We build display figures to order, each for a single customer, mostly theme parks and shopping malls. We need a design for an animatronic Tyrannosaurus that stands on a rock behind a barrier.

1. Volume: about 20 a year.
2. Size: head 3.4 to 4.2 m above the floor when reared. Everything that moves or stands must stay within 6.0 x 2.5 m in plan.
3. Movement: the body rears and stoops on planted feet, carrying the snout at least 0.7 m up or down in under 6 s. The jaw opens and shuts in under 1.5 s. The figure also looks left and right, nods, blinks, breathes, swings its tail and moves each arm independently.
4. Supply: our control cabinet gives 24 V DC for motors rated at 1,850 W in all, with a separate 1 A feed for controls, and times the show. There is no compressed air on site. The cabinet's cable plugs into a 31-pole round panel socket, size 48, with screws on a 52 mm square, at the rear of the base.
5. Handling: staff and the odd visitor will pull at it. It must bear 200 N down or sideways at the tail tip, sideways at the snout and forward on an arm, without damage and without losing its pose.
6. Site: outdoors in rain and 20 m/s wind, on concrete up to 20 mm out of level.
7. Safety: it holds any pose with the power off. If the body's drive breaks, the body must be caught before the head reaches the ground.
8. Mass: under 600 kg, with points for a crane.
9. Service: every motor can be reached on site without damage to the skin or its coating.
10. Cost: 15,000 euros a figure in parts and labour, and no more than 40,000 euros of tooling for the whole design.

The designer's answer:

**What the loads come to**

I set the reared head at 3.8 m, which gives a trunk 1.9 m up at the hips and a figure about 5 m long. I estimate 480 kg in all, of which 235 kg moves about the hips. With the trunk level, the centre of that mass lies about 0.55 m ahead of the hip axis, so the drive must hold 235 x 9.81 x 0.55 = 1,270 N m. Everything at the hips follows from that number.

Wind at 20 m/s presses with 250 Pa. On about 4 m² of side area, with a drag factor of 1.2 and a height of 2 m, it overturns with 2.4 kN m. The figure's weight on feet 570 mm from the middle resists with 2.7 kN m. That margin is too thin, so the base has four holes for M16 anchors.

**Rearing on fixed legs**

The legs are fixed and the whole upper body see-saws 24° about the hips, which lifts the snout by 0.86 m. A counterweight would relieve the motor, but 0.6 m behind the hips it would have to weigh 1,270 / (9.81 x 0.6) = 216 kg, and the figure would pass 600 kg. I leave the body nose-heavy. This also keeps the drive rod loaded one way, so its joints do not rattle.

**Why cranks, not cylinders**

Air is ruled out by the site. An electric cylinder could do the hip's work, but it needs limit switches and a reversal at each end, and it stalls if one fails. A crank that turns right round has its dead centres as the ends of travel. One home switch per crank is then enough, and the cabinet can time the moves. All eight main drives work this way: a worm gearmotor, a keyed crank and a rod with two rod ends.

At the hip the crank has 81 mm of throw and the lever 380 mm, which swings 2 x asin(81/380) = 24.6°. In mid stroke the weight asks about 265 N m at the crank, and the gearmotor gives 330 N m at 6 rpm. Half a turn takes 5 s. The rod carries up to 3.4 kN. Its M16 bar buckles at about 15 kN over 480 mm. The rod runs just outside the left hip bearing, which therefore takes about 4 kN. A 40 mm pillow block has a static rating near 18 kN.

The worms pass less than half of the motor's power, so they hold the pose and no brakes are needed.

**Neck, jaw and arms**

The neck turns on an upright shaft and nods on a crosswise one 105 mm ahead. The nod has 61 x 0.97 x 130/29 = 265 N m. Head, neck and jaw weigh about 27 kg, and even with their centre 0.9 m out they need 240 N m. At its rated 50 rpm the jaw's crank would open and shut it in 1.2 s. Each arm has its own 150 W gearmotor, and two small servos blink the eyes.

**One motor for three tail joints**

A motor at each tail joint would look supple, but it would add two drives, their weight far out, and two channels in the cabinet. Crossed rods bend the second and third hinges with the first instead. The price is leverage: a sideways pull at the end of the tail's tube acts at the root as if on an arm of 3 m.

If the tail's crank lies at a dead centre, a 200 N pull puts 4.8 kN into the first crossed rod. M12 threaded bar of that length, 631 mm, would buckle at 2.4 kN, so both crossed rods are turned from 16 mm bar. Pulled down by 200 N on top of the tail's own weight, the 60 x 40 x 3 mm root tube bears about 550 N m, or 65 MPa.

The tail and neck gearboxes have torque limiters at 80 N m to save the worm wheels. Each show starts by homing, since a limiter may have slipped.

**If the hip drive breaks**

An arm on the pelvis carries a rubber buffer, 100 mm across and 100 mm high, 210 mm ahead of the hip axis. It stands 4 mm clear of the truss at full stoop. A fall from fully reared brings about 800 J. I estimate 41 kN and 44 mm of squeeze, which leaves the open jaw about 0.8 m above the ground. This has to be tested.

**A frame from saw and laser**

Twenty a year do not pay for castings or forgings. The frame is S235 box tube, sawn, with S355 plates cut to outline and tapped where screws go, all welded and painted. Cranks are cut from plate, then bored or reamed and broached. Shafts are turned.

Welded legs never land exactly where drawn. The foot screws therefore have 20 mm holes, and a shim at each hip is chosen from 1 to 8 mm. The pelvis drops into a saddle on each thigh, which centres it for the M12 screws. The saddles are round and the body is nose-heavy, so the crane must hold it until those screws are in.

**A skin that repeats**

Carving foam on every figure would need a sculptor 20 times a year. Metal moulds for 24 large shells would swallow the tooling money. I carve one master and lay the moulds up on it by hand. Trunk, tail, neck, head and limbs wear paired halves of self-skinning foam, 40 mm thick on the trunk and 26 to 32 mm on jaw, head and tail. Most are glued to bent steel hoops. The mould opens sideways, so any hollow that would lock it along back or belly is filled.

Foam would tear at the neck and tail joints. There it stops short, and 1 mm stretch cloth bridges the gap under the same silicone coat. Teeth and claws are printed in resin.

**Cables and water**

One 22 mm harness runs from the rear socket up inside the right leg and crosses to the trunk beside the hip bearing. It ends in a box sealed to IP65 behind the flank hatch. The neck's leads cross both axes close to their shafts, so movement only bends them. Leads leave the box downward. Water that gets past the skin runs out through a drain in the belly and slots at the tail's gaiters.

**Building and servicing it**

The base is welded first, then the rock and feet are glued on and the legs set up. The upper body is built separately: truss, pelvis, drives, neck, tail, then foam and cloth. It is lowered into the saddles and bolted, and the outer leg skins and arms close the joint. Six hatches lead to the drives, four on the left side and two on the right. The breathing and jaw motors stand on the left of their plates but are screwed on from the right, and the right arm's sits outside its plate. With hatches on the left alone, parts of all three drives would lie behind glued foam.

The nodding motor lies behind the neck's cloth, so the seam under the neck is a waterproof zip, left free of the silicone coat. It is 260 mm long and opens to 520 mm round, while the gearbox measures about 480 mm round. A nod only folds it. A turn of the head lengthens the seam by about 10 mm, which the cloth beyond the zip's ends takes up.

**Check against the brief**

- Volume: met by processes with no hard tooling.
- Size: met. 3.8 m high, between 3.4 and 4.2 m; the sweep is about 5.2 m long and 0.9 m to each side, inside 6.0 x 2.5 m.
- Movement: met by calculation for the body, 0.86 m in 5 s. The jaw's 1.2 s is not shown: its weight and swing have yet to be set against its drive's 12 x 0.97 x 75/40.5 = 22 N m. The other movements all have drives.
- Supply: met. The eight gearmotors' ratings add up to 1,850 W, the eyelid servos take at most 5 V x 2 A = 10 W of the control feed's 24 W, and the 31-pole socket is at the rear.
- 200 N without losing the pose: met downward at the tail, where the 30 mm pivot shaft bears the most, 2.9 kN x 93 mm, or about 100 MPa of the steel's 345 MPa. Missed sideways. The tail's limiter slips at about 80 x 0.97 x 3.8 / 3.0 = 98 N, and 20 m/s of wind can also move it. The neck's slips at about 215 N with the head up, but 165 N with it lowered. Slipping does no damage. At a crank's dead centre nothing slips, and the tail's drive rod then carries 200 x 3.0 / 0.11 = 5.5 kN; whether the gearbox shaft bears that is to be tested. Before release, tail and neck yaw need larger gearboxes on the same 250 W motors, with limiters that hold 200 x 3.0 / (0.97 x 3.8) = 163 N m and 80 x 200 / 165 = 97 N m, plus up to a tenth for pulls on the foam beyond the steel, and the wind's share, which is still to be worked out. Both add weight and cost, and are too wide to sit beside the lower chord where the present ones do, so their motor plates must carry them further out. The model still has the present gearboxes, limiters and motor plates. The arm needs 82 N m at the end of its steel, about all its gearbox bears for a moment, but 200 x 0.45 = 90 N m at the hand, which is missed. The arms need stronger gearboxes too, not in the model yet, and then a test. The jaw, which the brief does not load, bears only 40 to 50 N at the chin.
- Rain: to be tested, also on the neck's zip after many nods. Wind: the anchors must be used outdoors.
- Uneven floor: met. The levelling studs have 50 mm to spare above their plates, for 20 mm of floor.
- Pose without power: missed at the tail, which 20 m/s of wind can move until it gets the stronger limiter; elsewhere met by the worms, to be confirmed under vibration. Catching the body: to be tested.
- Mass: 480 kg estimated, to be weighed. Two M20 eye bolts, good for 860 kg each at 45°, sit on the truss.
- Service: met for reach. Every motor is reached through the hatches or the neck's zip, and none of these is glued or coated shut. It is not shown that the tail's gearmotor, 92 + 26 = 118 mm deep even without its output shaft, comes out of the 115 mm high hip hatch, which may have to grow.
- Cost: not costed. Parts and labour must still be priced against 15,000 euros, and the moulds against 40,000. Hand-laid moulds, cut plate, catalogue gearmotors, the single tail motor and the lack of encoders and brakes serve it.

design.py (build123d, millimetres) builds the pieces and their assembly, and ends with product, the parts list, where each made piece names the folder of its shop programs. Part 1 of 4:

FILE: design.py
"""Animatronic Tyrannosaurus on a rock: welded steel frame, 24 V worm gearmotors with cranks and rods, foam body with cloth at the joints under a silicone coat."""

import functools
import math
from bisect import bisect
from collections import defaultdict, namedtuple
from contextlib import contextmanager
from itertools import accumulate, pairwise

from build123d import *


# ---------------------------------------------------------------- axes and links
RIGHT, LEFT = -1, 1
SIDES = {RIGHT: "Right", LEFT: "Left"}
HIP_Z = 1900  # body pitch axis above the floor
REARED = 24  # slope of the trunk as it stands
LEG_Y = 355  # from the middle to each leg's plane, at the hip
TOE_OUT = 5
SOLE = {RIGHT: (-735, 285), LEFT: (380, 460)}  # in each leg's plane
FOOT_HIGH = 150
NECK_YAW_X = 1225  # from here on in the trunk's frame: origin on the hip axis, x along the spine
NECK_PITCH_Z = 15
HEAD_RISE = 52  # slope of neck and skull on the trunk
NECK_LENGTH, JAW_DROP = 545, 135  # from the pitch axis to the jaw hinge, along the head and down
GAPE, JAW_TRAVEL = 90, 64  # between the skull's and the jaw's frames, and from there until the rows of teeth meet; the lips stay apart
SHOULDER = (1150, -300)
ARM_Y = 365
LEFT_ARM_LEAD = 8  # the left arm stands so far ahead of the right one
TAIL_X = (-510, -1130, -1700)  # the three upright hinges of the tail
EYE = (395, 124, 100)  # in the head's frame: origin on the jaw hinge, x along the upper lip
BLOCK_RISE = 36.5  # shaft height of a UCP205
YOKE_REACH = 56  # from the yaw axis to the back of the yoke's face plate
THICK = 12  # plate that takes M10 and M12 threads
NECK_PITCH = (NECK_YAW_X + YOKE_REACH + THICK + BLOCK_RISE, NECK_PITCH_Z)


def pitched(x, z, angle):
    """A frame at (x, z) whose own x points up by angle."""
    return Pos(x, 0, z) * Rot(0, -angle, 0)


TRUNK = pitched(0, HIP_Z, REARED)
HEAD_ON_TRUNK = pitched(*NECK_PITCH, HEAD_RISE) * Pos(NECK_LENGTH, 0, -JAW_DROP)
HEAD = TRUNK * HEAD_ON_TRUNK
JAW = HEAD * pitched(0, 0, -GAPE)
LEG = {side: Pos(0, side * LEG_Y, 0) * Rot(0, 0, side * TOE_OUT) for side in (RIGHT, LEFT)}
FOOT = {side: LEG[side] * pitched(*SOLE[side], 0) for side in (RIGHT, LEFT)}
ARM = {side: TRUNK * Pos(0, side * ARM_Y, 0) * pitched(*SHOULDER, LEFT_ARM_LEAD * (side == LEFT)) for side in (RIGHT, LEFT)}


def spot(place, *point):
    """Where a point of that frame lies."""
    return (place * Pos(*point)).position


def flat(place, x, z):
    """The same, seen from the side."""
    point = spot(place, x, 0, z)
    return point.X, point.Z


def upright(link, y):
    """For a plate that is drawn as seen from the right: its underside lies at y, its top toward -y."""
    return link * Pos(0, y, 0) * Rot(90, 0, 0)


def both_sides(link, y, thick):
    return [upright(link, -y), upright(link, y + thick)]


def polar(length, angle, start=(0, 0)):
    return start[0] + length * math.cos(math.radians(angle)), start[1] + length * math.sin(math.radians(angle))


def bearing_of(a, b):
    return math.degrees(math.atan2(b[1] - a[1], b[0] - a[0]))


def belt(*rounds):
    """The outline that runs counter-clockwise round circles (x, y, r); a negative r is a hollow corner, 0 a sharp one."""
    ends = []
    for (ax, ay, ar), (bx, by, br) in pairwise([*rounds, rounds[0]]):
        out = bearing_of((ax, ay), (bx, by)) - math.degrees(math.acos((ar - br) / math.dist((ax, ay), (bx, by))))
        ends.append((polar(ar, out, (ax, ay)), polar(br, out, (bx, by))))
    edges = []
    for (a, b), (c, _) in pairwise([*ends, ends[0]]):
        edges.append(Edge.make_line(a, b))
        if math.dist(b, c) > 0.001:
            edges.append(Edge.make_tangent_arc(b, Vector(b) - Vector(a), c))
    return Face(Wire(edges))


def polygon(points):
    return Face(Wire.make_polygon(points))


def band(path, width):
    """A strip along a line of points, mitred at its corners."""
    ways = [bearing_of(a, b) for a, b in pairwise(path)]
    corners = [(p, (a + b) / 2, width / 2 / math.cos(math.radians(b - a) / 2)) for p, a, b in zip(path, [ways[0], *ways], [*ways, ways[-1]])]
    return polygon([polar(reach, way - 90, p) for p, way, reach in corners] + [polar(reach, way + 90, p) for p, way, reach in corners[::-1]])


def across(face, half=500):
    """A side view, drawn out to both sides."""
    return Solid.extrude(Plane.XZ.offset(-half) * face, (0, -2 * half, 0))


# ---------------------------------------------------------------- the sculpted outside
# A row is one section: its back point (x, z), its belly point (x, z), its half width, how full it is
# toward the back and toward the belly (2 is an ellipse), and how far from the back it is widest.
SKULL = [
    (60, 245, 60, -175, 192, 2.3, 3.2, 0.6),
    (130, 245, 130, -150, 190, 2.3, 3.4, 0.62),
    (205, 222, 205, -150, 188, 2.4, 3.4, 0.64),
    (290, 240, 290, -190, 186, 2.6, 3.4, 0.62),
    (370, 246, 370, -205, 172, 3.0, 3.4, 0.6),
    (450, 228, 450, -175, 152, 3.0, 3.4, 0.62),
    (520, 196, 520, -158, 132, 2.6, 3.4, 0.68),
    (610, 184, 610, -160, 124, 2.4, 3.4, 0.7),
    (700, 158, 700, -170, 118, 2.3, 3.4, 0.7),
    (780, 122, 780, -160, 108, 2.3, 3.2, 0.7),
    (835, 70, 835, -145, 88, 2.3, 3.0, 0.66),
    (868, 18, 868, -125, 58, 2.2, 2.6, 0.6),
    (882, -30, 882, -95, 22, 2.0, 2.0, 0.5),
]
NAPE = (*flat(HEAD_ON_TRUNK, *SKULL[0][:2]), *flat(HEAD_ON_TRUNK, *SKULL[0][2:4]), *SKULL[0][4:])
BODY = [
    (-2455, 545, -2465, 520, 10, 2.0, 2.0, 0.5),
    (-2400, 545, -2420, 455, 34, 2.0, 2.0, 0.5),
    (-2275, 523, -2275, 319, 60, 2.1, 2.0, 0.48),
    (-2000, 452, -2000, 119, 100, 2.2, 2.0, 0.45),
    (TAIL_X[2], 392, TAIL_X[2], -45, 135, 2.2, 2.0, 0.45),
    (-1400, 345, -1400, -180, 168, 2.3, 2.0, 0.45),
    (TAIL_X[1], 325, TAIL_X[1], -280, 195, 2.3, 2.1, 0.45),
    (-820, 345, -820, -375, 220, 2.4, 2.1, 0.45),
    (TAIL_X[0], 400, TAIL_X[0], -455, 245, 2.7, 2.2, 0.45),
    (-260, 445, -260, -525, 268, 3.2, 2.2, 0.42),
    (0, 450, 0, -605, 288, 3.2, 2.3, 0.42),
    (240, 412, 240, -625, 306, 2.8, 2.3, 0.44),
    (560, 420, 560, -580, 338, 2.4, 2.3, 0.46),
    (820, 402, 820, -540, 338, 2.3, 2.3, 0.48),
    (1020, 375, 1060, -530, 320, 2.3, 2.4, 0.5),
    (1070, 366, 1215, -477, 306, 2.3, 2.4, 0.5),
    (1110, 358, 1326, -398, 293, 2.25, 2.3, 0.5),
    (1235, 332, 1428, -314, 270, 2.2, 2.2, 0.48),
    (1325, 322, 1500, -262, 251, 2.2, 2.1, 0.48),
    (1392, 353, 1558, -227, 250, 2.2, 2.0, 0.48),
    (1454, 359, 1610, -187, 247, 2.2, 2.0, 0.5),
    (1496, 363, 1712, -68, 238, 2.2, 2.0, 0.5),
    (1535, 400, 1800, -22, 226, 2.2, 2.1, 0.5),
    (1560, 448, 1868, 4, 214, 2.2, 2.3, 0.5),
    (1574, 498, 1905, 140, 202, 2.2, 2.8, 0.55),
    NAPE,
]
WAIST_ROW = 11  # the row at which the hip's and the chest's skins meet
# At each joint the foam stops short, and stretch cloth under the same coat carries the skin on; it is glued over both rims, all round.
# On the tail its belly seam is unpicked to reach the hinge and its rod ends; on the neck that seam is a zip, which also leads to the nod's gearmotor.
# By rows: its rear edge, the two rims, its front edge
Gaiter = namedtuple("Gaiter", "rear rear_rim front_rim front")
GAITERS = {
    "tip tail": Gaiter(3.85, 3.93, 4.25, 4.33),
    "middle tail": Gaiter(5.89, 5.98, 6.39, 6.47),
    "root tail": Gaiter(7.97, 8.05, 8.84, 8.93),
    "neck": Gaiter(16, 16.25, 19.55, 20),
}
CLOTH, WEEP = 1, (12, 5)  # the coated cloth; how far the slot under each tail gaiter reaches past its edge, and its half width
NECK_ZIP = 3  # thickness of the waterproof coil zip, 260 long, with the cloth that it is sewn to; it stops short of both rims, where the cloth can stretch
JAW_ROWS = [
    (110, 120, 110, -150, 168, 3.4, 2.6, 0.4),
    (175, 130, 175, -195, 186, 3.4, 2.6, 0.45),
    (260, 135, 260, -205, 192, 3.4, 2.6, 0.48),
    (350, 120, 350, -186, 178, 3.4, 2.6, 0.46),
    (420, 100, 420, -142, 152, 3.4, 2.6, 0.42),
    (490, 100, 490, -104, 126, 3.4, 2.6, 0.42),
    (600, 105, 600, -90, 108, 3.4, 2.6, 0.42),
    (700, 108, 700, -62, 96, 3.4, 2.6, 0.44),
    (765, 108, 765, -22, 76, 3.0, 2.4, 0.46),
    (798, 98, 798, 15, 48, 2.6, 2.2, 0.48),
    (810, 85, 810, 45, 18, 2.0, 2.0, 0.5),
]
# The mouth, by stations: x, the lip's height, the gum's half width, and the height of the gum's crest.
UPPER_LIP = [(60, -123, 150, -137), (110, -105, 166, -122), (165, -86, 174, -108), (230, -96, 172, -118), (275, -122, 166, -142), (320, -158, 150, -176), (410, -135, 132, -155), (500, -106, 114, -126), (615, -110, 104, -130), (720, -123, 95, -143), (790, -106, 84, -126), (835, -91, 62, -111), (860, -84, 46, -104)]
LOWER_LIP = [(135, 58, 152, 76), (200, 64, 168, 84), (290, 68, 170, 88), (345, 52, 162, 72), (405, 32, 146, 52), (465, 16, 124, 36), (580, 50, 100, 68), (700, 42, 86, 62), (755, 52, 68, 70), (785, 60, 46, 78)]
GUM_START = {-1: 6, 1: 5}  # the station at which the upper and the lower gum begin; behind them the mouth is lined with cloth
THROAT_HALF, THROAT_CLOTH = [(0, 114), (120, 152), (400, 158), (514, 120)], 0.5  # the lining's half width along its open edge, which is straight
MOUTH_CORNER, DEWLAP = (55, -125), [(-205, -190), (-211, -260), (-190, -360)]  # the crease between neck and jaw, in the head's frame
ARM_ROWS = [  # in the arm's frame: origin on the shoulder axis
    (52, 76, 78, 48, 16, 2.0, 2.0, 0.5),
    (14, 91, 92, 2, 44, 2.0, 2.0, 0.5),
    (-40, 76, 50, -68, 60, 2.1, 2.1, 0.5),
    (-125, 14, -40, -122, 66, 2.1, 2.1, 0.5),
    (-205, -58, -140, -160, 56, 2.1, 2.1, 0.5),
    (-278, -120, -203, -176, 45, 2.1, 2.1, 0.5),
    (-316, -175, -218, -186, 45, 2.1, 2.1, 0.5),
    (-294, -234, -206, -199, 46, 2.1, 2.1, 0.5),
    (-228, -314, -158, -256, 44, 2.1, 2.1, 0.5),
    (-162, -384, -112, -341, 33, 2.1, 2.1, 0.5),
    (-138, -416, -78, -384, 38, 2.3, 2.3, 0.5),
    (-125, -450, -58, -435, 46, 2.8, 2.8, 0.5),
]
# The legs' rows have two half widths, the outer and the inner one. Each leg ends on its foot's ankle.
ANKLE = (155, 125, 2.5)  # half length, half width, fullness
LEG_ROWS = {
    RIGHT: [
        (-50, 2205, 60, 2200, (14, 50), 2.0, 2.0, 0.5),
        (-200, 2140, 165, 2135, (85, 68), 2.1, 2.1, 0.55),
        (-380, 2020, 232, 2000, (155, 62), 2.1, 2.3, 0.6),
        (-555, 1880, 268, 1860, (200, 58), 2.2, 2.4, 0.6),
        (-650, 1750, 278, 1720, (225, 58), 2.3, 2.4, 0.6),
        (-650, 1635, 262, 1580, (230, 60), 2.3, 2.4, 0.6),
        (-560, 1510, 228, 1450, (218, 66), 2.1, 2.4, 0.6),
        (-452, 1385, 176, 1322, (195, 78), 2.0, 2.4, 0.58),
        (-398, 1290, 108, 1185, (170, 98), 2.0, 2.4, 0.55),
        (-440, 1258, 18, 1064, (165, 112), 2.1, 2.3, 0.5),
        (-538, 1228, -122, 966, (175, 120), 2.3, 2.2, 0.45),
        (-612, 1130, -285, 888, (165, 118), 2.3, 2.2, 0.45),
        (-656, 1002, -422, 820, (125, 108), 2.2, 2.2, 0.5),
        (-765, 900, -515, 778, (108, 100), 2.2, 2.2, 0.5),
        (-868, 820, -566, 735, (115, 105), 2.3, 2.4, 0.5),
        (-880, 670, -600, 640, (105, 100), 2.3, 2.6, 0.5),
        (-880, 540, -604, 525, (110, 108), 2.3, 2.6, 0.5),
    ],
    LEFT: [  # above the belly line
        (-120, 2200, -10, 2210, (14, 50), 2.0, 2.0, 0.5),
        (-280, 2105, 130, 2170, (85, 68), 2.1, 2.1, 0.55),
        (-430, 1935, 270, 2060, (155, 62), 2.1, 2.3, 0.6),
        (-510, 1770, 380, 1915, (205, 58), 2.3, 2.4, 0.6),
        (-470, 1625, 475, 1765, (228, 58), 2.3, 2.4, 0.6),
        (-290, 1515, 555, 1640, (215, 60), 2.1, 2.4, 0.6),
        (-60, 1455, 588, 1540, (185, 68), 2.0, 2.4, 0.58),
        (50, 1390, 565, 1430, (168, 90), 2.1, 2.3, 0.52),
        (35, 1260, 500, 1295, (175, 118), 2.3, 2.2, 0.45),
        (65, 1125, 405, 1150, (150, 116), 2.3, 2.2, 0.48),
        (55, 1010, 312, 1020, (110, 100), 2.2, 2.2, 0.5),
        (18, 920, 326, 920, (116, 106), 2.3, 2.4, 0.5),
        (62, 815, 372, 820, (108, 102), 2.3, 2.6, 0.5),
        (162, 700, 450, 715, (110, 106), 2.3, 2.6, 0.5),
    ],
}
for side, (x, z) in SOLE.items():
    LEG_ROWS[side].append((x - ANKLE[0], z + FOOT_HIGH, x + ANKLE[0], z + FOOT_HIGH, (ANKLE[1], ANKLE[1]), ANKLE[2], ANKLE[2], 0.5))
HEEL_ROWS = [(-ANKLE[0], FOOT_HIGH, ANKLE[0], FOOT_HIGH, ANKLE[1], ANKLE[2], ANKLE[2], 0.5), (-166, 90, 176, 90, 137, 2.5, 2.5, 0.5), (-170, 0, 190, 0, 143, 2.5, 2.5, 0.5)]
TOE_ROWS = [(x, -half, x, half, high, 2.7, 2.7, 0.5) for x, half, high in ((100, 50, 136), (165, 54, 130), (215, 58, 104), (265, 56, 88), (300, 50, 80), (325, 40, 72))]
TOES = [(-42, -25), (0, 0), (42, -25)]  # spread, and how far each is set forward
# The rock, by its contours: height, rear and front end, width to the near and to the far side of its seam, how square it is, unevenness.
ROCK_SEAM = -30
ROCK = [
    (45, -1095, 1730, (740, 770), 1, 0),
    (74, -1091, 1726, (737, 767), 1, 8),
    (122, -1070, 1694, (706, 747), 1, 14),
    (152, -1056, 1660, (674, 731), 1, 19),
    (158, -1046, 1622, (632, 717), 1, 19),
    (222, -1034, 1594, (610, 700), 1, 19),
    (262, -1018, 1545, (574, 684), 1, 14),
    (SOLE[RIGHT][1], -985, 1470, (530, 668), 1, 4),
    (SOLE[RIGHT][1], -925, 1400, (496, 656), 1, 0),
    (SOLE[RIGHT][1], -400, 1240, (470, 644), 0.8, 0),
    (345, -240, 1070, (410, 620), 0.75, 12),
    (405, -70, 850, (310, 598), 0.75, 12),
    (446, 100, 670, (200, 580), 0.8, 4),
    (SOLE[LEFT][1], 190, 580, (100, 562), 1, 0),
]
ROCK_CORNERS = {RIGHT: (4, 5), LEFT: (5, 3.4)}  # how full the rear and the front one are
ROCK_RELIEF = [(62, 85, [(-985, -170), (-945, -330)])]  # the hump behind the right heel

# Muscles, hollows and folds, as seen from the side: (height, half width, line). A ribbed one raises only every second wrinkle,
# a fluted one every second line along the body.
BODY_RELIEF = [
    (-16, 42, [(560, -200), (420, -400), (225, -510)]),
    (-14, 38, [(700, -340), (500, -490), (270, -560)]),
    (-12, 34, [(800, -430), (690, -520), (420, -590)]),
    (-16, 28, [(200, 410), (270, 300), (285, 80)]),
    (12, 30, [(130, 420), (200, 300)]),
    (50, 140, [(1070, 40), (1150, -200)]),
    (52, 105, [(1190, -170), (1175, -260)]),
    (-28, 60, [(1000, -200), (880, -370)]),
    (-12, 45, [(-520, -290), (-1300, -105), (-2000, 210)]),
    (-8, 22, [(595, -215), (505, -320), (330, -365), (235, -435)]),
    (-12, 20, [(115, 285), (215, 185), (280, 85), (345, 95), (320, 230)]),
    (-7, 22, [(-1030, -20), (-950, -125), (-840, -235)]),
    (-30, 17, [(1190, 345), (1240, 195), (1280, 30), (1315, -115), (1335, -200)]),  # the four folds that give the nape its length for a nod
    (-22, 15, [(1255, 330), (1290, 200), (1330, 60)]),
    (-28, 17, [(1320, 325), (1355, 175), (1400, 50), (1445, -140)]),
    (-20, 15, [(1385, 350), (1420, 220), (1465, 60)]),
    (30, 42, [(1470, -90), (1570, -110), (1660, -55), (1715, 110), (1745, 310)]),
    (-22, 34, [(1420, -215), (1580, -190), (1725, -75), (1790, 110), (1800, 280)]),
    (-22, 24, [(1480, 360), (1530, 200), (1600, 110)]),
    (-20, 20, [(1562, 458), (1640, 330), (1670, 250)]),
    (-14, 18, [(1645, 475), (1705, 420), (1730, 340), (1705, 200)]),
    (16, 30, [polar(233, angle) for angle in range(-125, 10, 26)]),  # the bead that shuts the slot behind the thigh
]
BODY_RIBS = [(7, 110, [(-1750, -60), (-1130, -290), (-500, -460), (0, -600), (450, -600)]), (11, 120, [(1470, 360), (1520, 370), (1570, 450)])]
BODY_FLUTES = [(4.5, 70, [(1440, -255), (1590, -170), (1700, -50), (1810, 40)])]
SKULL_RELIEF = [
    (-30, 52, [EYE[::2]]),
    *[(high, 11, [polar(radius, angle, EYE[::2]) for angle in range(0, 361, 30)]) for high, radius in ((8, 46), (7, 80))],
    *[(7, 11, [(x, z), (x - 25, z - 75)]) for x, z in ((600, 130), (655, 115), (710, 90))],
    (30, 38, [(325, 190), (390, 212), (465, 180)]),
    (-20, 50, [(545, 55), (700, 15)]),
    (26, 65, [(190, 10), (290, -50)]),
    (-14, 36, [(220, 130), (270, 150)]),
    (8, 22, [(510, -85), (720, -100), (840, -65)]),
    (-14, 22, [(815, 15), (835, -5)]),
    *[(24, 24, [p]) for p in ((585, 160), (655, 144), (718, 120), (770, 90))],
]
JAW_RELIEF = [(8, 26, [(160, 45), (300, 45), (440, 5), (760, 35)]), (-10, 34, [(430, -40), (700, -15)])]
LEG_RELIEF = {
    RIGHT: [(-26, 55, [(-330, 1900), (-440, 1690), (-360, 1430)]), (18, 120, [(20, 1800), (10, 1450)]), (-14, 30, [(-380, 1290), (-160, 1260), (40, 1270)]), (-12, 28, [(-780, 740), (-590, 760)]), (-14, 26, [(-690, 700), (-700, 500)]),
            (-12, 22, [(-185, 2000), (-55, 2070), (105, 2085), (200, 2040)]), (-9, 22, [(-225, 1300), (-160, 1170), (-80, 1085)])],
    LEFT: [(-26, 55, [(-260, 1870), (-270, 1680), (-60, 1530)]), (18, 120, [(120, 1850), (300, 1600)]), (-12, 28, [(90, 990), (300, 1000)]), (-14, 26, [(240, 880), (365, 670)]),
           (-12, 22, [(-210, 1990), (-90, 2075), (70, 2110), (170, 2080)]), (-9, 22, [(170, 1470), (260, 1370), (360, 1320)])],
}
CALF_RELIEF = {RIGHT: [(30, 40, [(-700, 720), (-705, 600)])], LEFT: [(30, 40, [(170, 900), (215, 780)])]}  # the dew toe, on the inner side
LEG_RIBS = {  # the wrinkles at the knee, and the rows of plates down the shank
    RIGHT: [(6, 130, [(-80, 1250), (0, 1140)]), (12, 26, [(-585, 710), (-606, 520), (-585, 440)]), (12, 28, [(-655, 710), (-665, 520), (-650, 440)])],
    LEFT: [(6, 130, [(500, 1560), (470, 1420)]), (12, 28, [(332, 900), (445, 720), (530, 620)]), (10, 26, [(170, 900), (215, 780)])],
}
ARM_RIBS = [(5, 22, [(-117, -341), (-62, -430)])]
TOE_RIBS = [(9, 34, [(150, 0), (330, 0)])]
SECTION_POINTS, BODY_POINTS = 30, 40  # round each half section
WRINKLE_STEPS = {0: 26, WAIST_ROW: 22, GAITERS["neck"].rear_rim: 14, GAITERS["neck"].front_rim: 22, GAITERS["neck"].front: 16}  # from that row on
WRINKLE = 1.4  # half the depth of the scored wrinkles
FOAM_WALL, HEAD_WALL, JAW_WALL, TAIL_WALL, ROCK_WALL = 40, 30, 26, 32, 45
FOAM_DRAFT = 4  # in the beds of the legs' steel, the belly's opening and the drain slots


def course(rows):
    """The run to each row, and the row at any run, on curves that never overshoot."""
    steps = [(math.dist(a[:2], b[:2]) + math.dist(a[2:4], b[2:4])) / 2 for a, b in pairwise(rows)]
    marks = [0, *accumulate(steps)]
    rates = [[(v - u) / h for u, v in zip(a, b)] for (a, b), h in zip(pairwise(rows), steps)]
    slopes = [rates[0], *([2 * p * q / (p + q) if p * q > 0 else 0 for p, q in zip(a, b)] for a, b in pairwise(rates)), rates[-1]]

    def row(run):
        k = min(max(bisect(marks, run) - 1, 0), len(steps) - 1)
        t, h = (run - marks[k]) / steps[k], steps[k]
        return [(1 + 2 * t) * (1 - t) ** 2 * a + t * (1 - t) ** 2 * h * p + t * t * (3 - 2 * t) * b + t * t * (t - 1) * h * q for a, b, p, q in zip(rows[k], rows[k + 1], slopes[k], slopes[k + 1])]

    return marks, row


def run_to(marks, number):
    k = min(int(number), len(marks) - 2)
    return marks[k] + (marks[k + 1] - marks[k]) * (number - k)


def row_at(rows, number):
    """The section at a row's number, or between two rows."""
    marks, row = course(rows)
    return row(run_to(marks, number))


def on_row(row, turn, lift=0.0):
    """The point of a section on the -y side, from the back (turn 0) round to the belly (1), lifted off the skin."""
    bx, bz, fx, fz, width, full_back, full_belly, widest = row
    depth = math.hypot(fx - bx, fz - bz)
    c, s = math.cos(math.pi * turn), abs(math.sin(math.pi * turn))
    reach, n = (widest * depth, full_back) if c > 0 else ((1 - widest) * depth, full_belly)
    r = (abs(c) ** n + s**n) ** (-1 / n)
    along, sideways = math.copysign(abs(c) ** (n - 1), c) / reach, s ** (n - 1) / width
    out = lift / math.hypot(along, sideways)
    t = widest - (reach * r * c + out * along) / depth
    return (bx + (fx - bx) * t, -(width * r * s + out * sideways) * (0 < turn < 1), bz + (fz - bz) * t)


def raised(relief, x, z):
    """How far the muscles and folds lift the skin at that place."""
    total = 0
    for height, width, line in relief:
        gaps = [math.dist((x, z), line[0])]
        for (ax, az), (bx, bz) in pairwise(line):
            t = min(max(((x - ax) * (bx - ax) + (z - az) * (bz - az)) / ((bx - ax) ** 2 + (bz - az) ** 2), 0), 1)
            gaps.append(math.dist((x, z), (ax + t * (bx - ax), az + t * (bz - az))))
        total += height * math.exp(-((min(gaps) / width) ** 2))
    return total


def on_skin(row, turn, lift=0.0, relief=()):
    return on_row(row, turn, lift + raised(relief, *on_row(row, turn)[::2]) * min(row[4] / 60, 1))


def drafted(line):
    """A line of the skin with every hollow filled that would lock the mould along back or belly."""
    way = (Vector(line[-1]) - Vector(line[0])).normalized()
    points, middle = [Vector(p) for p in line], len(line) // 2
    for k, sense in [(k, -1) for k in range(middle - 1, -1, -1)] + [(k, 1) for k in range(middle + 1, len(line))]:
        step = points[k] - points[k - sense]
        points[k] += way * sense * max(0.03 * abs(step.Y) - sense * step.dot(way), 0)
    return points


def wrinkled(rows, first=0, last=None, step=22, points=24, relief=(), ribs=(), flutes=(), wrinkle=WRINKLE):
    """The crests and furrows of the skin between two rows, each as a line of points."""
    marks, row = course(rows)
    start, end = run_to(marks, first), run_to(marks, last or len(rows) - 1)
    count = max(round((end - start) / step), 1)
    lines = []
    for i in range(count + 1):
        run, free = start + (end - start) * i / count, min(i, count - i, 4) / 4
        line = []
        for j in range(points + 1):
            turn = j / points
            here = row(run + free * step * 0.45 * math.sin(7 * turn + i * 0.3) * math.sin(math.pi * turn) ** 2)
            x, _, z = on_row(here, turn)
            scored = wrinkle * (-1) ** i * math.cos(5 * turn + 0.45 * i + 1.5 * math.sin(0.8 * i)) + raised(ribs, x, z) * (i % 2)
            line.append(on_skin(here, turn, scored * (free > 0) * min(here[4] / 45, 1) + raised(flutes, x, z) * (j % 2), relief))
        lines.append(drafted(line))
    return lines


def lining(rows, first, last, wall, count):
    """Smooth lines under the skin."""
    sections = [row_at(rows, first + (last - first) * k / count) for k in range(count + 1)]
    return [drafted([on_row(row, j / SECTION_POINTS, -wall) for j in range(SECTION_POINTS + 1)]) for row in sections]


def faceted(lines, ends, like=None):
    """A solid whose skin runs from line to line in facets, each about as large as a big scale; simplified.
    Its creases may run like those of the lines that it lies on."""
    faces, guide = list(ends), like or lines
    for i, (near, far) in enumerate(pairwise(lines)):
        for j, ((a, b), (d, c)) in enumerate(zip(pairwise(near), pairwise(far))):
            shorter = math.dist(guide[i][j], guide[i + 1][j + 1]) < math.dist(guide[i][j + 1], guide[i + 1][j])
            faces += [(a, b, c), (a, c, d)] if shorter else [(a, b, d), (b, c, d)]
    return Solid(Shell([polygon(face) for face in faces]))


def half_body(lines, like=None):
    """Between the plane y = 0 and lines that start and end on it."""
    lines = [[tuple(point) for point in line] for line in lines]
    return faceted(lines, [lines[0], lines[-1], [line[0] for line in lines] + [line[-1] for line in lines[::-1]]], like)


def whole_body(rings):
    return faceted([[*ring, ring[0]] for ring in rings], [rings[0], rings[-1]])


# A foam piece: its outside, the rooms that the core leaves in it, and the openings that the cavity cuts through both.
# Foam and cloth get one coat of silicone, which seals the glued seams and laps; hatches and plugs are cut free again after it,
# and the neck's zip is masked from it.
Form = namedtuple("Form", "outside rooms openings", defaults=((), ()))


@functools.cache
def hollowed(outside, *hollows):
    with BuildPart() as piece:
        add(outside, clean=False)
        add(hollows, mode=Mode.SUBTRACT, clean=False)
    return piece.part


def foam(form, side=RIGHT):
    piece = hollowed(form.outside, *form.rooms, *form.openings)
    return piece if side == RIGHT else mirror(piece, Plane.XZ)


def disc(x, z, radius):
    return Pos(x, z) * Face(Wire.make_circle(radius))


def rounded_box(x0, y0, x1, y1, r):
    return belt((x0 + r, y0 + r, r), (x1 - r, y0 + r, r), (x1 - r, y1 - r, r), (x0 + r, y1 - r, r))


def sunk(face, depth):
    """A side view, sunk so deep into a right half from its seam, with draft all round."""
    with BuildPart() as pocket:
        with BuildSketch(Plane.XZ):
            add(face)
        extrude(amount=depth)
        draft(pocket.faces().sort_by(Axis.Y)[1:-1], Plane.XZ, FOAM_DRAFT)
    return pocket.part


def body_skin(first, last):
    """The lines between two rows; each lap of a gaiter is a stretch of its own, so that cloth and foam have it alike."""
    stops = [first, *(number for rows in GAITERS.values() for number in rows if first < number < last), last]
    lines = []
    for start, end in pairwise(stops):
        step = WRINKLE_STEPS[max(number for number in WRINKLE_STEPS if number <= start)]
        lines += wrinkled(BODY, start, end, step, BODY_POINTS, BODY_RELIEF, BODY_RIBS, BODY_FLUTES)[bool(lines):]
    return lines


def gaiter_frame(name):
    """On the gaiter's rear edge; both its edges are square to x."""
    row = row_at(BODY, GAITERS[name].rear)
    return pitched(*row[:2], bearing_of(row[:2], row[2:4]) + 90)


def gaiter_lines(name):
    back = gaiter_frame(name).inverse()
    return [[tuple(spot(back, *point)) for point in line] for line in body_skin(GAITERS[name].rear, GAITERS[name].front)]


def clothed(lines, zipped=False):
    """The same lines, one cloth further out, or one zip along the belly; the first and the last stay in their planes."""
    grid = [[Vector(point) for point in line] for line in lines]

    def lifted(i, j):
        here = grid[i][j]
        along = [(grid[i + k][j] - here) * k for k in (-1, 1) if 0 <= i + k < len(grid)]
        around = [(grid[i][j + k] - here) * k for k in (-1, 1) if 0 <= j + k <= BODY_POINTS]
        normals = [a.cross(b).normalized() for a in along for b in around]
        mean = sum(normals, Vector()) / -len(normals)
        way = Vector(mean.X * (len(along) > 1), mean.Y * (len(around) > 1), mean.Z)
        thick = NECK_ZIP if zipped and j == BODY_POINTS and 1 < i < len(grid) - 2 else CLOTH
        return here + way * thick / way.dot(mean)

    return [[lifted(i, j) for j in range(BODY_POINTS + 1)] for i in range(len(grid))]


@functools.cache
def gaiter(name, side):
    """One half, as it lies at rest; the two are sewn together along back and belly, but zipped under the neck.
    Each half of the zip is drawn as one with its cloth."""
    if side == LEFT:
        return mirror(gaiter(name, RIGHT), Plane.XZ)
    lines = gaiter_lines(name)
    return hollowed(half_body(clothed(lines, name == "neck"), lines), half_body(lines))


TAIL_TIP = [(-1775, 145), (-2330, 461)]  # the last tube of the tail
TAIL_TIP_TUBE = (30, 30, 2)
HIP_OPENING, SHOULDER_OPENING = 218, 34  # radii
ARMPIT = [(0, 0, 94), (-160, -125, 76)]  # the bed in which the upper arm swings
BELLY_OPENING, BELLY_LAP = (520, -185, 960, 185), 30  # in plan; the breathing cloth that shuts it reaches so far past it
BELLY_SEAT, BELLY_PLATE, BELLY_PAD = (750, -516, 7), (110, 3), 122  # the middle of the flap's underside, and its slope; its plate's radius and thickness; its pad's radius
# The breathing and jaw motors stand on the left of their plates and are screwed on from the right, so the skin opens on both sides of them.
HATCHES = {  # the skin, its side, and the opening's corners and radius
    "Flank hatch": ("chest", LEFT, (295, -440, 645, 255, 40)),  # junction box and hip drive
    "Shoulder hatch": ("chest", LEFT, (690, -270, 970, 160, 40)),  # left arm and breathing
    "Hip hatch": ("hip", LEFT, (-262, 270, 38, 385, 30)),  # tail drive and hip bearings
    "Head hatch": ("skull", LEFT, (90, -10, 320, 160, 30)),  # jaw drive and eyes
    "Right shoulder hatch": ("chest", RIGHT, (690, -270, 970, 160, 40)),  # neck yaw, right arm, and the breathing drive's screws and crank
    "Right head hatch": ("skull", RIGHT, (90, -10, 320, 160, 30)),  # the jaw drive's screws and crank
}
SQUEEZE, FEATHER = 4, 0.6  # a hatch or plug is so much larger all round than its opening; the part of the wall that is taken off a hatch's inner edge
LIFTING_ROWS, LIFTING_PORT, DRAIN = (9.55, 12.77), 45, (170, 8)  # the ports over the eye bolts; the drain's place and radius
APRON = (228, 118, 95, 12)  # the throat fold that follows the jaw: radius, half width, corner, wall
APRON_SWEEP = (161, 92)  # from and by, in the head's frame
DEWLAP_TOP, APRON_GAP = -160, 4  # the neck is solid up to there, and closes round the apron
EYE_SOCKET = 33
CHEEK_SLOT, TUCKED_LIP = 149, (144, 20)  # the jaw's rear lip shuts inside the cheeks: their half width, the lip's, and its wall


def shaft_at(x, z, radius, height):
    return Solid.make_cylinder(radius, height, Plane((x, 0, z)))


def lifting_port(k):
    x, z = row_at(BODY, LIFTING_ROWS[k])[:2]
    return shaft_at(x, z - 2 * FOAM_WALL, LIFTING_PORT, 3 * FOAM_WALL)


def hatch_openings(skin, side):
    return [across(rounded_box(*box)) for where, half, box in HATCHES.values() if where == skin and half == side]


def oversize(x0, y0, x1, y1, r):
    return rounded_box(x0 - SQUEEZE, y0 - SQUEEZE, x1 + SQUEEZE, y1 + SQUEEZE, r + SQUEEZE)


@functools.cache
def tail_form(link):
    """From the root, 0, to the tip, 2. Water that gets in runs down the tail and out by a slot behind each gaiter."""
    ahead, behind = [GAITERS["root tail"], GAITERS["middle tail"], GAITERS["tip tail"], None][link:link + 2]
    x, z = row_at(BODY, ahead.rear)[2:4]
    weep = sunk(rounded_box(x - WEEP[0], z - 2 * TAIL_WALL, x + 2 * TAIL_WALL, z + 2 * TAIL_WALL, 3), WEEP[1])
    if behind:
        return Form(half_body(body_skin(behind.front_rim, ahead.rear_rim)), [half_body(lining(BODY, behind.front_rim, ahead.rear_rim, TAIL_WALL, 5)), weep])
    channel = across(band(TAIL_TIP, TAIL_TIP_TUBE[1]), TAIL_TIP_TUBE[0] / 2)
    return Form(half_body(body_skin(0, ahead.rear_rim)), [half_body(lining(BODY, 2.6, ahead.rear_rim, TAIL_WALL, 3)), channel, weep])


@functools.cache
def hip_form(side):
    rear = GAITERS["root tail"].front_rim
    room = half_body(lining(BODY, rear, WAIST_ROW, FOAM_WALL, 5))
    drain = shaft_at(DRAIN[0], BODY[WAIST_ROW][3] - FOAM_WALL, DRAIN[1], 3 * FOAM_WALL)
    return Form(half_body(body_skin(rear, WAIST_ROW)), [room, lifting_port(0), drain], [across(disc(0, 0, HIP_OPENING)), *hatch_openings("hip", side)])


def under_chest(x0, y0, x1, y1, top=-410):
    return Solid.make_box(x1 - x0, y1 - y0, 250, Plane((x0, y0, top - 250)))


def chest_notch(x0, x1, depth, bottom=-660, top=-395):
    return sunk(polygon([(x0, bottom), (x1, bottom), (x1, top), (x0, top)]), depth)


@functools.cache
def chest_form(side):
    front = GAITERS["neck"].rear_rim
    x0, _, x1, half = BELLY_OPENING
    belly, weep = chest_notch(x0, x1, half), chest_notch(x0 - BELLY_LAP - WEEP[0], x0 + WEEP[0], WEEP[1])
    rooms = [half_body(lining(BODY, WAIST_ROW, front, FOAM_WALL, 10)), lifting_port(1), belly, weep]
    armpit = Pos(SHOULDER[0], ARM_INNER + 1 - ARM_Y, SHOULDER[1]) * Solid.extrude(Plane.XZ * belt(*ARMPIT), (0, -100, 0))
    openings = [across(disc(*SHOULDER, SHOULDER_OPENING)), armpit, *hatch_openings("chest", side)]
    return Form(half_body(body_skin(WAIST_ROW, front)), rooms, openings)


@functools.cache
def belly_body():
    """The underside of the chest as it would be without its opening."""
    halves = [[tuple(point) for point in line[-13:]] for line in body_skin(WAIST_ROW, GAITERS["neck"].rear)]
    return whole_body([half + [(x, -y, z) for x, y, z in half[-2::-1]] for half in halves])


def belly_patch(lap):
    x0, y0, x1, y1 = BELLY_OPENING
    return under_chest(x0 - lap, y0 - lap, x1 + lap, y1 + lap)


def make_belly_cloth():
    """Glued on the pad and round the opening: the flap swells it by 35 mm, and draws it back."""
    return hollowed(Pos(0, 0, -1.2 * CLOTH) * belly_body() & belly_patch(BELLY_LAP), belly_body() & belly_patch(BELLY_LAP))


def belly_pad_form():
    """Its back lies on z = 0."""
    seat = pitched(*BELLY_SEAT) * Rot(180, 0, 0)
    plug = whole_body([oval(Pos(0, 0, z), radius, radius, 24) for z, radius in ((0, BELLY_PAD), (60, BELLY_PAD - 6))])
    return Form(seat.inverse() * belly_body() & plug)


def make_belly_pad():
    with BuildPart() as pad:
        add(belly_pad_form().outside, clean=False)
    return pad.part


@functools.cache
def hatch_form(name):
    """Cut from the skin's own surface, with the feather edge on its inner side taken off."""
    skin, _, box = HATCHES[name]
    form = {"chest": chest_form, "hip": hip_form, "skull": skull_form}[skin](RIGHT)
    hatch, room = form.outside & across(oversize(*box)), form.rooms[0]
    size = hollowed(hatch, room).bounding_box()
    edge = size.max.Y - FEATHER * (HEAD_WALL if skin == "skull" else FOAM_WALL)
    return Form(hatch, [room, Solid.make_cylinder(size.diagonal, 600, Plane((size.center().X, edge, size.center().Z), z_dir=(0, 1, 0)))])


def make_back_plug():
    with BuildPart() as plug:
        Cylinder(LIFTING_PORT + SQUEEZE, FOAM_WALL - SQUEEZE, align=(Align.CENTER, Align.CENTER, Align.MIN))
    return plug.part


def in_head(points):
    return across(polygon([flat(HEAD_ON_TRUNK, x, z) for x, z in points]))


@functools.cache
def neck_form():
    rear, front = GAITERS["neck"].front_rim, len(BODY) - 1
    outside, room = half_body(body_skin(rear, front)), half_body(lining(BODY, rear, front, FOAM_WALL, 7))
    dewlap = in_head([(-300, -400), (0, -400), (0, DEWLAP_TOP), (-300, DEWLAP_TOP)])
    sweep = HEAD_ON_TRUNK * pitched(0, 0, -GAPE) * apron(-APRON_GAP, APRON_SWEEP[1] + 45)
    return Form(outside, [room - dewlap, sweep], [in_head([*DEWLAP, (200, -360), polar(150, bearing_of(DEWLAP[0], MOUTH_CORNER), MOUTH_CORNER)])])


@functools.cache
def skull_form(side):
    lip = [station[:2] for station in UPPER_LIP]
    mouth = across(polygon([(30, -134), *lip, (900, -72), (900, -300), (30, -300)]))
    outside = half_body(wrinkled(SKULL, step=14, points=34, relief=SKULL_RELIEF, wrinkle=1))
    slot = across(polygon([(30, 10), (30, -300), (385, -300), (385, -90), (200, 10)]), CHEEK_SLOT)
    return Form(outside, [half_body(lining(SKULL, 0, 9.5, HEAD_WALL, 10)), slot], [mouth, across(disc(*EYE[::2], EYE_SOCKET)), *hatch_openings("skull", side)])


def apron(inset, sweep):
    radius, half, corner, _ = APRON
    with BuildPart() as fold:
        with BuildSketch(Plane.XY.rotated((0, -(APRON_SWEEP[0] + GAPE), 0))):
            add(belt((100 - inset, 0, 0), (100 - inset, inset - half - 4, 0), (radius - corner, corner - half, corner - inset), (radius - inset + 1, 0, 0)))
        revolve(axis=Axis((0, 0, 0), (0, -1, 0)), revolution_arc=sweep)
    return fold.part


@functools.cache
def jaw_form():
    in_jaw = [flat(pitched(0, 0, GAPE), x, z) for x, z in (MOUTH_CORNER, DEWLAP[0])]
    crease = [polar(reach, bearing_of(*in_jaw), in_jaw[0]) for reach in (-100, 400)]
    behind = [across(polygon([*((x + gap, z) for x, z in crease), (0, -400), (0, 200)])) for gap in (2, 24)]
    mouth = across(polygon([(110, 56), *(station[:2] for station in LOWER_LIP), (830, 70), (830, 300), (110, 300)]))
    outside = half_body(wrinkled(JAW_ROWS, step=16, relief=JAW_RELIEF, wrinkle=1)) - behind[0] + apron(0, APRON_SWEEP[1] + 15)
    cheek = [flat(pitched(0, 0, GAPE - JAW_TRAVEL), x, z - 5) for x, z, _, _ in UPPER_LIP[:7]]
    half, wall = TUCKED_LIP
    ledge = Pos(0, -half, 0) * Solid.extrude(Plane.XZ * polygon([*cheek, (cheek[-1][0], 200), (60, 200), (60, cheek[0][1])]), (0, -100, 0))
    room = half_body(lining(JAW_ROWS, 0, 7.6, JAW_WALL, 8)) - behind[1] - Pos(wall / 2, wall, -wall) * ledge
    return Form(outside, [room, apron(APRON[3], APRON_SWEEP[1] + 30)], [mouth, ledge])


LEG_TUBE = (80, 80, 4)
FLANGE, FLANGE_TOP = 160, 130  # the leg's flange lies inside the foot
PELVIS_Z = HIP_Z - 49.2 - THICK - 40
LEG_LINE = {  # the corners of each leg's steel
    RIGHT: [(SOLE[RIGHT][0], SOLE[RIGHT][1] + FLANGE_TOP), (-710, 800), (-130, 1190), (10, 1850)],
    LEFT: [(SOLE[LEFT][0], SOLE[LEFT][1] + FLANGE_TOP), (175, 930), (340, 1450), (-35, 1840)],
}
HIP_PLATE = (112, 8)  # radius, thickness
LEG_ROOM = {RIGHT: (1.5, 11.3), LEFT: (1.5, 9)}  # the rows between which the outer half is hollow


def leg_rows(side, outer):
    return [(*row[:4], row[4][not outer], *row[5:]) for row in LEG_ROWS[side]]


@functools.cache
def leg_form(side, outer):
    """The channel is as wide as the tube at its floor, and wider toward the seam, which also leads the skin onto the steel."""
    rows, line, depth = leg_rows(side, outer), LEG_LINE[side], LEG_TUBE[0] / 2
    outside = half_body(wrinkled(rows, step=24, points=22 if outer else 14, relief=(LEG_RELIEF if outer else CALF_RELIEF)[side], ribs=LEG_RIBS[side]))
    path = [polar(40, bearing_of(line[1], line[0]), line[0]), *line[1:-1], polar(90, bearing_of(*line[-2:]), line[-1])]
    channel = sunk(band(path, LEG_TUBE[1] + 2 * depth * math.tan(math.radians(FOAM_DRAFT))), depth)
    if outer:
        return Form(outside, [half_body(lining(rows, *LEG_ROOM[side], FOAM_WALL, 11)), channel])
    return Form(outside, [channel], [across(belt((0, PELVIS_Z, HIP_PLATE[0] + 4), (0, HIP_Z + 30, 70)))])


ARM_BONE = [(0, 0, 26), (-262, -178, 18), (-112, -398, 12), (-212, -186, -12)]
BONE_THICK, ARM_SHAFT, ARM_INNER = 10, 25, 42  # the arm is flatter toward the chest


@functools.cache
def arm_form(inner):
    rows = [(*row[:4], min(row[4], ARM_INNER) if inner else row[4], *row[5:]) for row in ARM_ROWS]
    outside = half_body(wrinkled(rows, step=12, points=10, ribs=ARM_RIBS, wrinkle=1))
    bed = across(belt(*ARM_BONE), BONE_THICK / 2)
    return Form(outside, [bed], [across(disc(0, 0, ARM_SHAFT / 2 + 4))]) if inner else Form(outside, [bed, across(disc(0, 0, 16), 26)])


def flange_hole(place):
    return place * Solid.extrude(Pos(0, 0, -100) * rounded_box(*[-FLANGE / 2 - 3] * 2, *[FLANGE / 2 + 3] * 2, 6), (0, 0, 400))


@functools.cache
def foot_form():
    heel = half_body(wrinkled(HEEL_ROWS, step=30, points=14, wrinkle=0))
    toe = Rot(-90, 0, 0) * half_body(wrinkled(TOE_ROWS, step=14, points=10, ribs=TOE_RIBS, wrinkle=0))
    return Form(heel.fuse(mirror(heel, Plane.XZ), *(Rot(0, 0, spread) * Pos(ahead, 0, 0) * toe for spread, ahead in TOES)), [], [flange_hole(Pos())])


def contour(level, side, inset=0):
    z, rear, front, widths, squareness, uneven = level
    row = (rear, z, front, z, widths[side == LEFT], *(full * squareness for full in ROCK_CORNERS[side]), 0.5)
    line = []
    for turn in (j / 60 for j in range(61)):
        wave, rough = math.sin(math.pi * turn) * side, uneven * (not inset)
        x, y, _ = on_row(row, turn)
        x, y, _ = on_row(row, turn, wave * (14 * math.sin((x + y) / 75) + 4 * math.sin((x - y) / 33) + rough * 0.45 * math.sin(41 * turn + z / 45)) - inset)
        hump = raised(ROCK_RELIEF, x, y) * (side == RIGHT and rough > 0) * min(max(z - 200, 0) / 85, 1)
        line.append((x, y, max(z - inset, ROCK[0][0]) + hump + rough * (wave * (0.8 * math.sin(17 * turn + z / 90) + 0.35 * math.sin(47 * turn)) + math.cos(2 * math.pi * (turn - 0.4)) - 0.3)))
    return line


RAIL_Y, RAIL_X, BASE_Z = 480, (-800, 1250), (45, 145)
OUTRIGGER_X, ANCHOR = (-700, 1130), (32, 570)  # each anchor beside its outrigger's middle, and from the middle of the base
ROCK_PLUGS = {  # over the socket and over each anchor
    "Socket hatch": (-920, 0, -740, 180, 30),
    **{
        f"{half} {end} plug": (x + side * ANCHOR[0] - 30, side * ANCHOR[1] - 30, x + side * ANCHOR[0] + 30, side * ANCHOR[1] + 30, 24)
        for side, half in ((RIGHT, "Near"), (LEFT, "Far")) for x, end in zip(OUTRIGGER_X, ("rear", "front"))
    },
}
FERN_STEM, FERN_LEAN = (10, 40), 24
FERNS = [  # where each stands, and which way it leans
    (-700, -655, 158, -100), (-10, -640, 252, -90), (700, -460, 314, -80), (1550, -380, 227, -25), (1590, 190, 194, 10),
    (170, -80, 460, -150), (790, 70, 412, 0), (1180, -100, 304, -20), (1150, 440, 289, 40), (-120, 380, 378, 170),
]


def rock_side(y):
    return LEFT if y > ROCK_SEAM else RIGHT


def in_rock(side, tool):
    """Each half is drawn as the near one, with its seam on y = 0."""
    tool = Pos(0, -ROCK_SEAM, 0) * tool
    return tool if side == RIGHT else mirror(tool, Plane.XZ)


@functools.cache
def rock_form(side):
    with BuildPart() as rib:  # stands on the rail
        with BuildSketch(Plane.YZ.offset(RAIL_X[0])):
            with Locations((side * RAIL_Y, BASE_Z[1])):
                Trapezoid(90, 400, 86, align=(Align.CENTER, Align.MAX), rotation=180)
        extrude(amount=RAIL_X[1] - RAIL_X[0])
    room = half_body([contour(ROCK[k], side, ROCK_WALL) for k in (0, 2, 6, 9, 11, 12)]) - in_rock(side, rib.part)
    holes = [Solid.make_cylinder(FERN_STEM[0] / 2 - 0.25, 200, Plane((x, y, z - FERN_STEM[1]))) for x, y, z, _ in FERNS if rock_side(y) == side]
    holes += [Solid.extrude(rounded_box(*box), (0, 0, 600)) for box in ROCK_PLUGS.values() if rock_side(box[1]) == side]
    return Form(half_body([contour(level, side) for level in ROCK]), [room], [in_rock(side, tool) for tool in (flange_hole(FOOT[side]), *holes)])


def rock_plug_form(name):
    """Cut from the rock's own surface; the small ones are solid down to a flat floor, and blunt at the top."""
    side = rock_side(ROCK_PLUGS[name][1])
    rock = rock_form(side)
    plug = rock.outside & in_rock(side, Solid.extrude(oversize(*ROCK_PLUGS[name]), (0, 0, 600)))
    if name == "Socket hatch":
        return Form(plug, rock.rooms)
    heights = [corner.Z for corner in plug.vertices() if corner.Z > ROCK[0][0] + 1]
    low, high, (x, y, _) = min(heights), max(heights), plug.center()
    under, over = (Solid.make_cylinder(150, 600, Plane((x, y, z), z_dir=(0, 0, way))) for z, way in ((low - ROCK_WALL, -1), (high - 0.1 * (high - low), 1)))
    return Form(plug, [under], [over])


def gum(stations, way):
    """The lining of one jaw: a floor between two gums."""
    sections = []
    for x, lip, half, crest in stations:
        high = abs(crest - lip)
        right = [(-half, 0), (4 - half, high - 5), (10 - half, high), (31 - half, high - 1), (44 - half, 8)]
        sections.append([(x, y, lip + way * z) for y, z in right + [(-y, z) for y, z in right[::-1]]])
    return whole_body(sections)


TOOTH = {"Long tooth": (70, 11.5), "Tooth": (48, 10.5), "Short tooth": (30, 8.5)}  # length and radius at the root
TOOTH_ROOT = 14
UPPER_TEETH = [(516, "Short tooth"), (541, "Short tooth"), (566, "Short tooth"), (592, "Tooth"), (623, "Tooth"), (655, "Tooth"), (688, "Long tooth"), (720, "Tooth"), (750, "Long tooth"), (779, "Long tooth"), (804, "Tooth"), (825, "Tooth"), (843, "Short tooth")]
LOWER_TEETH = [(490, "Short tooth"), (522, "Short tooth"), (552, "Short tooth"), (578, "Short tooth"), (604, "Short tooth"), (631, "Tooth"), (658, "Tooth"), (685, "Tooth"), (711, "Tooth"), (735, "Tooth"), (757, "Tooth"), (773, "Short tooth")]


def tooth_seats(stations, teeth):
    """Each tooth with the place where it leaves the gum."""
    seats = []
    for x, kind in teeth:
        k = bisect([station[0] for station in stations], x) - 1
        _, _, half, crest = (a + (b - a) * (x - stations[k][0]) / (stations[k + 1][0] - stations[k][0]) for a, b in zip(stations[k], stations[k + 1]))
        seats += [(kind, side, (x, side * (half - 20), crest)) for side in (RIGHT, LEFT)]
    return seats


THROAT_LIPS = [flat(pitched(0, 0, -GAPE), *station[:2]) for station in LOWER_LIP[GUM_START[1]::-1]] + [station[:2] for station in UPPER_LIP[:GUM_START[-1] + 1]]
THROAT = pitched(*THROAT_LIPS[0], bearing_of(THROAT_LIPS[0], THROAT_LIPS[-1]))  # in the head's frame: x along the open edge, z toward the gullet


def throat_body(inset):
    """The back of the mouth between the lips of skull and jaw, carried on below its open edge."""
    lips = [flat(THROAT.inverse(), *lip) for lip in THROAT_LIPS]
    first, last = (polar(20, bearing_of(a, b), b) for a, b in (lips[1::-1], lips[-2:]))
    halves = [(first[0], THROAT_HALF[0][1]), *THROAT_HALF[1:-1], (last[0], THROAT_HALF[-1][1])]
    with BuildPart() as body:
        with BuildSketch(Plane.XZ):
            Polygon((last[0], -30), last, *lips[-2:0:-1], first, (first[0], -30), align=None)
            offset(amount=-inset, kind=Kind.INTERSECTION)
        extrude(amount=200, both=True)
        with BuildSketch():
            Polygon(*((x, inset - half) for x, half in halves), *((x, half - inset) for x, half in halves[::-1]), align=None)
        extrude(amount=400, both=True, mode=Mode.INTERSECT)
    return body.part


def make_throat():
    """Both cheek webs and the gullet, in one pouch of stretch cloth that folds as the jaw shuts."""
    with BuildPart() as pouch:
        add(throat_body(0))
        add(throat_body(THROAT_CLOTH), mode=Mode.SUBTRACT)
        split(bisect_by=Plane.XY)
    return pouch.part


def gum_form(stations, teeth, way):
    sockets = [Solid.make_cylinder(TOOTH[kind][1], 40, Plane((x, y, z - way * TOOTH_ROOT), z_dir=(0, 0, way))) for kind, _, (x, y, z) in tooth_seats(stations, teeth)]
    return Form(gum(stations[GUM_START[way]:], way), [], sockets)


def oval(place, length, width, points):
    return [tuple(spot(place, length * x, width * y, 0)) for x, y in (polar(1, 360 * k / points) for k in range(points))]


HORN_GIRTH = (1, 1, 0.98, 0.93, 0.85, 0.74, 0.6, 0.4, 0.14)  # from root to tip

def horn(length, radius, curl, slim=0.8, root=0):
    """A tooth or claw that stands on z = 0 and curls toward +x."""
    bend = length / math.radians(curl)
    stations = [Pos(bend, 0, 0) * Rot(0, curl * k / (len(HORN_GIRTH) - 1), 0) * Pos(-bend, 0, 0) for k in range(len(HORN_GIRTH))]
    with BuildPart() as piece:
        add(whole_body([oval(place, radius * girth, radius * girth * slim, 16) for place, girth in zip(stations, HORN_GIRTH)]))
        if root:
            Cylinder(radius + 0.2, root, align=(Align.CENTER, Align.CENTER, Align.MAX))
    return piece.part


def knob(length, width, high):
    with BuildPart() as piece:
        add(whole_body([oval(Pos(0, 0, high * z), length / 2 * girth, width / 2 * girth, 12) for z, girth in ((0, 1), (0.45, 0.76), (0.8, 0.48), (1, 0.16))]))
    return piece.part


SCUTE, WART, TOOTH_CURL = (52, 34, 26), (30, 26, 16), 22
KNOB_BED, TOOTH_SPLAY = 5, 65
SCUTES = {  # by skin: (row, turn)
    "middle tail": [(5.7, 0.3)],
    "root tail": [(6.6, 0.3), (6.8, 0.3), (7, 0.3), (7.2, 0.29), (7.42, 0.27), (7.64, 0.24)],
    "hip": [(9.08, 0.13), (9.4, 0.13), (9.75, 0.13), (10.1, 0.13), (10.5, 0.13)],
    "chest": [(11.33, 0.23), (11.65, 0.23), (11.95, 0.22), (12.25, 0.21), (12.55, 0.21), (12.98, 0.21), (13.4, 0.21), (13.85, 0.21), (14.9, 0.21)],
}
WARTS = {
    "root tail": [(6.58, 0.47), (6.58, 0.66), (6.93, 0.53), (6.93, 0.69)],
    "chest": [(13.15, 0.55), (12.56, 0.61), (12.1, 0.68), (13.9, 0.46), (11.63, 0.7), (11.56, 0.52), (11.83, 0.61), (12.75, 0.71), (13.9, 0.55)],
}
THIGH_WARTS = [(2.6, 0.66), (3.3, 0.58), (3.7, 0.68), (4.15, 0.8), (3.9, 0.39), (5.5, 0.47), (5.7, 0.66)]
FINGERS, FINGER = (-23, 23), (95, 21, 80)  # across the hand; length, radius, curl
CLAW, DEWCLAW = (85, 35, 34), {RIGHT: (-705, 585), LEFT: (222, 765)}
TONGUE_BED = min(station[1] for station in LOWER_LIP) + 4
TONGUE_ROWS = [(x, -half, x, half, high, 2.4, 2.4, 0.5) for x, half, high in ((470, 50, 22), (500, 56, 46), (540, 54, 48), (590, 46, 40), (650, 34, 32), (690, 14, 14))]


def tongue_form():
    floor = across(polygon([(x, lip + 8) for x, lip, _, _ in LOWER_LIP] + [(LOWER_LIP[-1][0], 0), (LOWER_LIP[0][0], 0)]))
    bed = Pos(0, 0, TONGUE_BED) * Rot(-90, 0, 0)
    rows = [(*row[:4], row[4] + 26, *row[5:]) for row in TONGUE_ROWS]
    return Form(bed * half_body(wrinkled(rows, step=20, points=12, wrinkle=0)), [floor])


# ---------------------------------------------------------------- the steel frame; all of it lies under the skin
ON_FLOOR, HANGING = (Align.CENTER, Align.CENTER, Align.MIN), (Align.CENTER, Align.CENTER, Align.MAX)
RAIL, BEARER, CHORD, TOP_CHORD = (50, 100, 4), (100, 100, 4), (60, 60, 4), (60, 40, 3)  # box tube: width, height, wall
BEAM, STRUT, TAIL_TUBE, SNOUT_TUBE, PELVIS_TUBE = (50, 50, 3), (40, 40, 3), (40, 60, 3), (50, 30, 2), (80, 80, 5)
TAIL_POST = (TAIL_TUBE[1], TAIL_TUBE[1], 5)  # its wall takes the tail's side torque from the yaw lever, and the root tube seats on its flat
SEAT_PLATE, FLANGE_HOLES, CABLE_WAY = 20, 120, 50  # the pedestal's top plate, the square of its M16 holes, the bore for the harness
HARNESS = 22  # its diameter
CABLE_ENTRY, LINED_WAY, CABLE_SLEEVE = 60, 43, 45  # above the pedestal's foot; the bore and the length of the rubber that lines it
OUTRIGGER = (4 * ANCHOR[0], 95, ANCHOR[1] - RAIL_Y - RAIL[0] / 2)  # length, reach, and how far out its foot stands
SOCKET_AT, SOCKET_PLATE, SOCKET_HOLES = -100, (100, 90, 4), 52
EDGE_BREAK = 0.3  # on the sawn ends of the base's tubes, which a hand meets under the rock's rim
PLATE = 8  # gussets, cheeks and the small motors' plates
HIP_BOLTS, HIP_HOLE, FOOT_HOLE = (60, 140), 14.5, 20  # four M12 beside the thigh tube; their holes, and the wide ones that let a leg shift on its pedestal
PELVIS_FLANGE, SADDLE_ARC, HIP_SHIM = 95, 100, 4  # its radius; the arc of it that lies in the saddle; the shim beside it, chosen from 1 to 8 to suit the welded legs
STOP_X, STOP_ANGLE, STOP_PAD, BUFFER = 210, REARED + 1, 100, (100, 100, 45)  # the catch under the truss, just past the crank's dead centre; the buffer's diameter, height and stud
BUFFER_THREAD, STOP_SLOT = 16, (24, 38)  # the stud's size; width and depth of the arm's slot for it
STOP_RIM, STOP_PLAY, STOP_NOSE = 25, 1.5, 65  # the arm's collar round the pelvis, and the gap at its weld; the arm's depth under the pad
HIP_BEARING_Y, HIP_SHAFT = 130, (45, 165)  # diameter between the bearings, half length
CHORD_Z, TOP_CHORD_Z = 60, 230
BULKHEAD, YAW_CENTRE, PIVOT_SPAN, PIVOT_SHAFT = (140, 260), 30, 210, 30  # width and height; the middle between two pillow blocks, and their distance
TRUSS = (TAIL_X[0] + BLOCK_RISE + THICK, NECK_YAW_X - BLOCK_RISE - THICK)
DIAGONALS_X = (-290, -30, 230, 490, 750, 1010)
LIFTING_X, LIFTING_BOSS = [round(row_at(BODY, number)[0]) for number in LIFTING_ROWS], (45, 32, 20)  # the boss's diameter, height and thread
YAW_LEVER_Z, YOKE_WEB_Z, YOKE_FACE = 36, -40, (250, 140)
NECK_BEAM_Z, NECK_BEAM_X = 100, (-525, 25)  # in the head's frame
SNOUT_X = (280, 790)
JAW_BAR_DIP, JAW_BAR_END = 3, 600
CHEST_POST_X, CHEST_BAR_Z, BELLY_HINGE_Z = 1000, -150, -420
TAIL_Z = (130, TAIL_TIP[0][1])  # the heights of the second and third hinge
BLOCK, BORE, PIN, FORK_GAP, FORK_REACH = (40, 73), 24, 20, 78, 55  # a bushed hinge: its block, and the fork round it with 1 mm of end play
BUSH = (28, 2, 16)  # flange, its thickness, length
PIN_HEAD, PIN_PLAY = (28, 4), 0.8
SHOULDER_BLOCK_Y, SHOULDER_PLATE_Y = 133, 110  # the block's middle, the plate's outer face
SHAFT_FLAT, STUB = 8, (12, 18)  # from the arm shaft's axis to the flats of its squares; the M12 end of that shaft and of each hinge pin
RELIEF = (9.4, 3)  # the undercut behind that thread: diameter and width
EYE_PLATE_X, EYE_PLATE_THICK, EYEBALL, EYE_STALK = 349, 3, 26, 42
EYE_BRACKET, EYE_BOLTS = (38, 28), [(-10, 14), (10, 14)]  # its width and height; its M6 holes, above the snout bar
LID = (27, 30, 100, 85)  # inner and outer radius, the arc that it covers, and where its middle stands when open
# The junction box behind the flank hatch, as seen from the left: x runs toward the tail, y up, z out of its floor.
BOX_AT, BOX, BOX_LID, BOX_WALL, BOX_CORNER = (470, 158), (340, 190, 75), 15, 3, 8  # its middle on the truss; length, height and depth
BOX_POST, BOX_FIXING, BOX_SEAT, LID_SCREWS = (35, 23), (290, 164), 6, (320, 168)  # the corner posts, whose screws lie outside the gasket
BOX_BOSSES, BOSS_TOP, TERMINAL_THICK = [(x, y) for x in (-150, 150) for y in (-50, 20)], 12, 3
GLAND, EARTH_AT = (30, 44), (85, 55)  # the harness gland's y and z in the rear wall; the earth screw
STRIPS, STRIP_HOLES, BOARD_AT, BOARD, BOARD_LIFT = [(78, -28), (-78, -28)], 130, (-60, 42), (130, 80, 1.6), 8
ENTRY, ENTRY_Z, ENTRY_FLANGE = (112, 36), 36, 5  # the opening under each strip, and the rubber plate that seals it round the leads
ENTRY_ROWS, WAY_PITCH, SIGNAL_PITCH = (-10, 10), 13, 10  # its rows for motor leads and for signal leads
SIGNAL_LEAD, SWITCH_LEAD, SERVO_LEAD, EARTH_LEAD = 7, 3, 2.5, 3.5
MOTOR_LEADS = [  # each strip's leads from the tail forward, with their diameters
    {"tail yaw": 8, "left arm": 6, "right arm": 6, "breathing": 6},
    {"neck pitch": 8, "neck yaw": 8, "jaw": 6, "body pitch": 10},
]
SIGNAL_LEADS = ["tail yaw", "body pitch", "left arm", "right arm", "breathing", "neck yaw", "neck pitch", "jaw", "right eyelid", "left eyelid"]  # all under the front strip
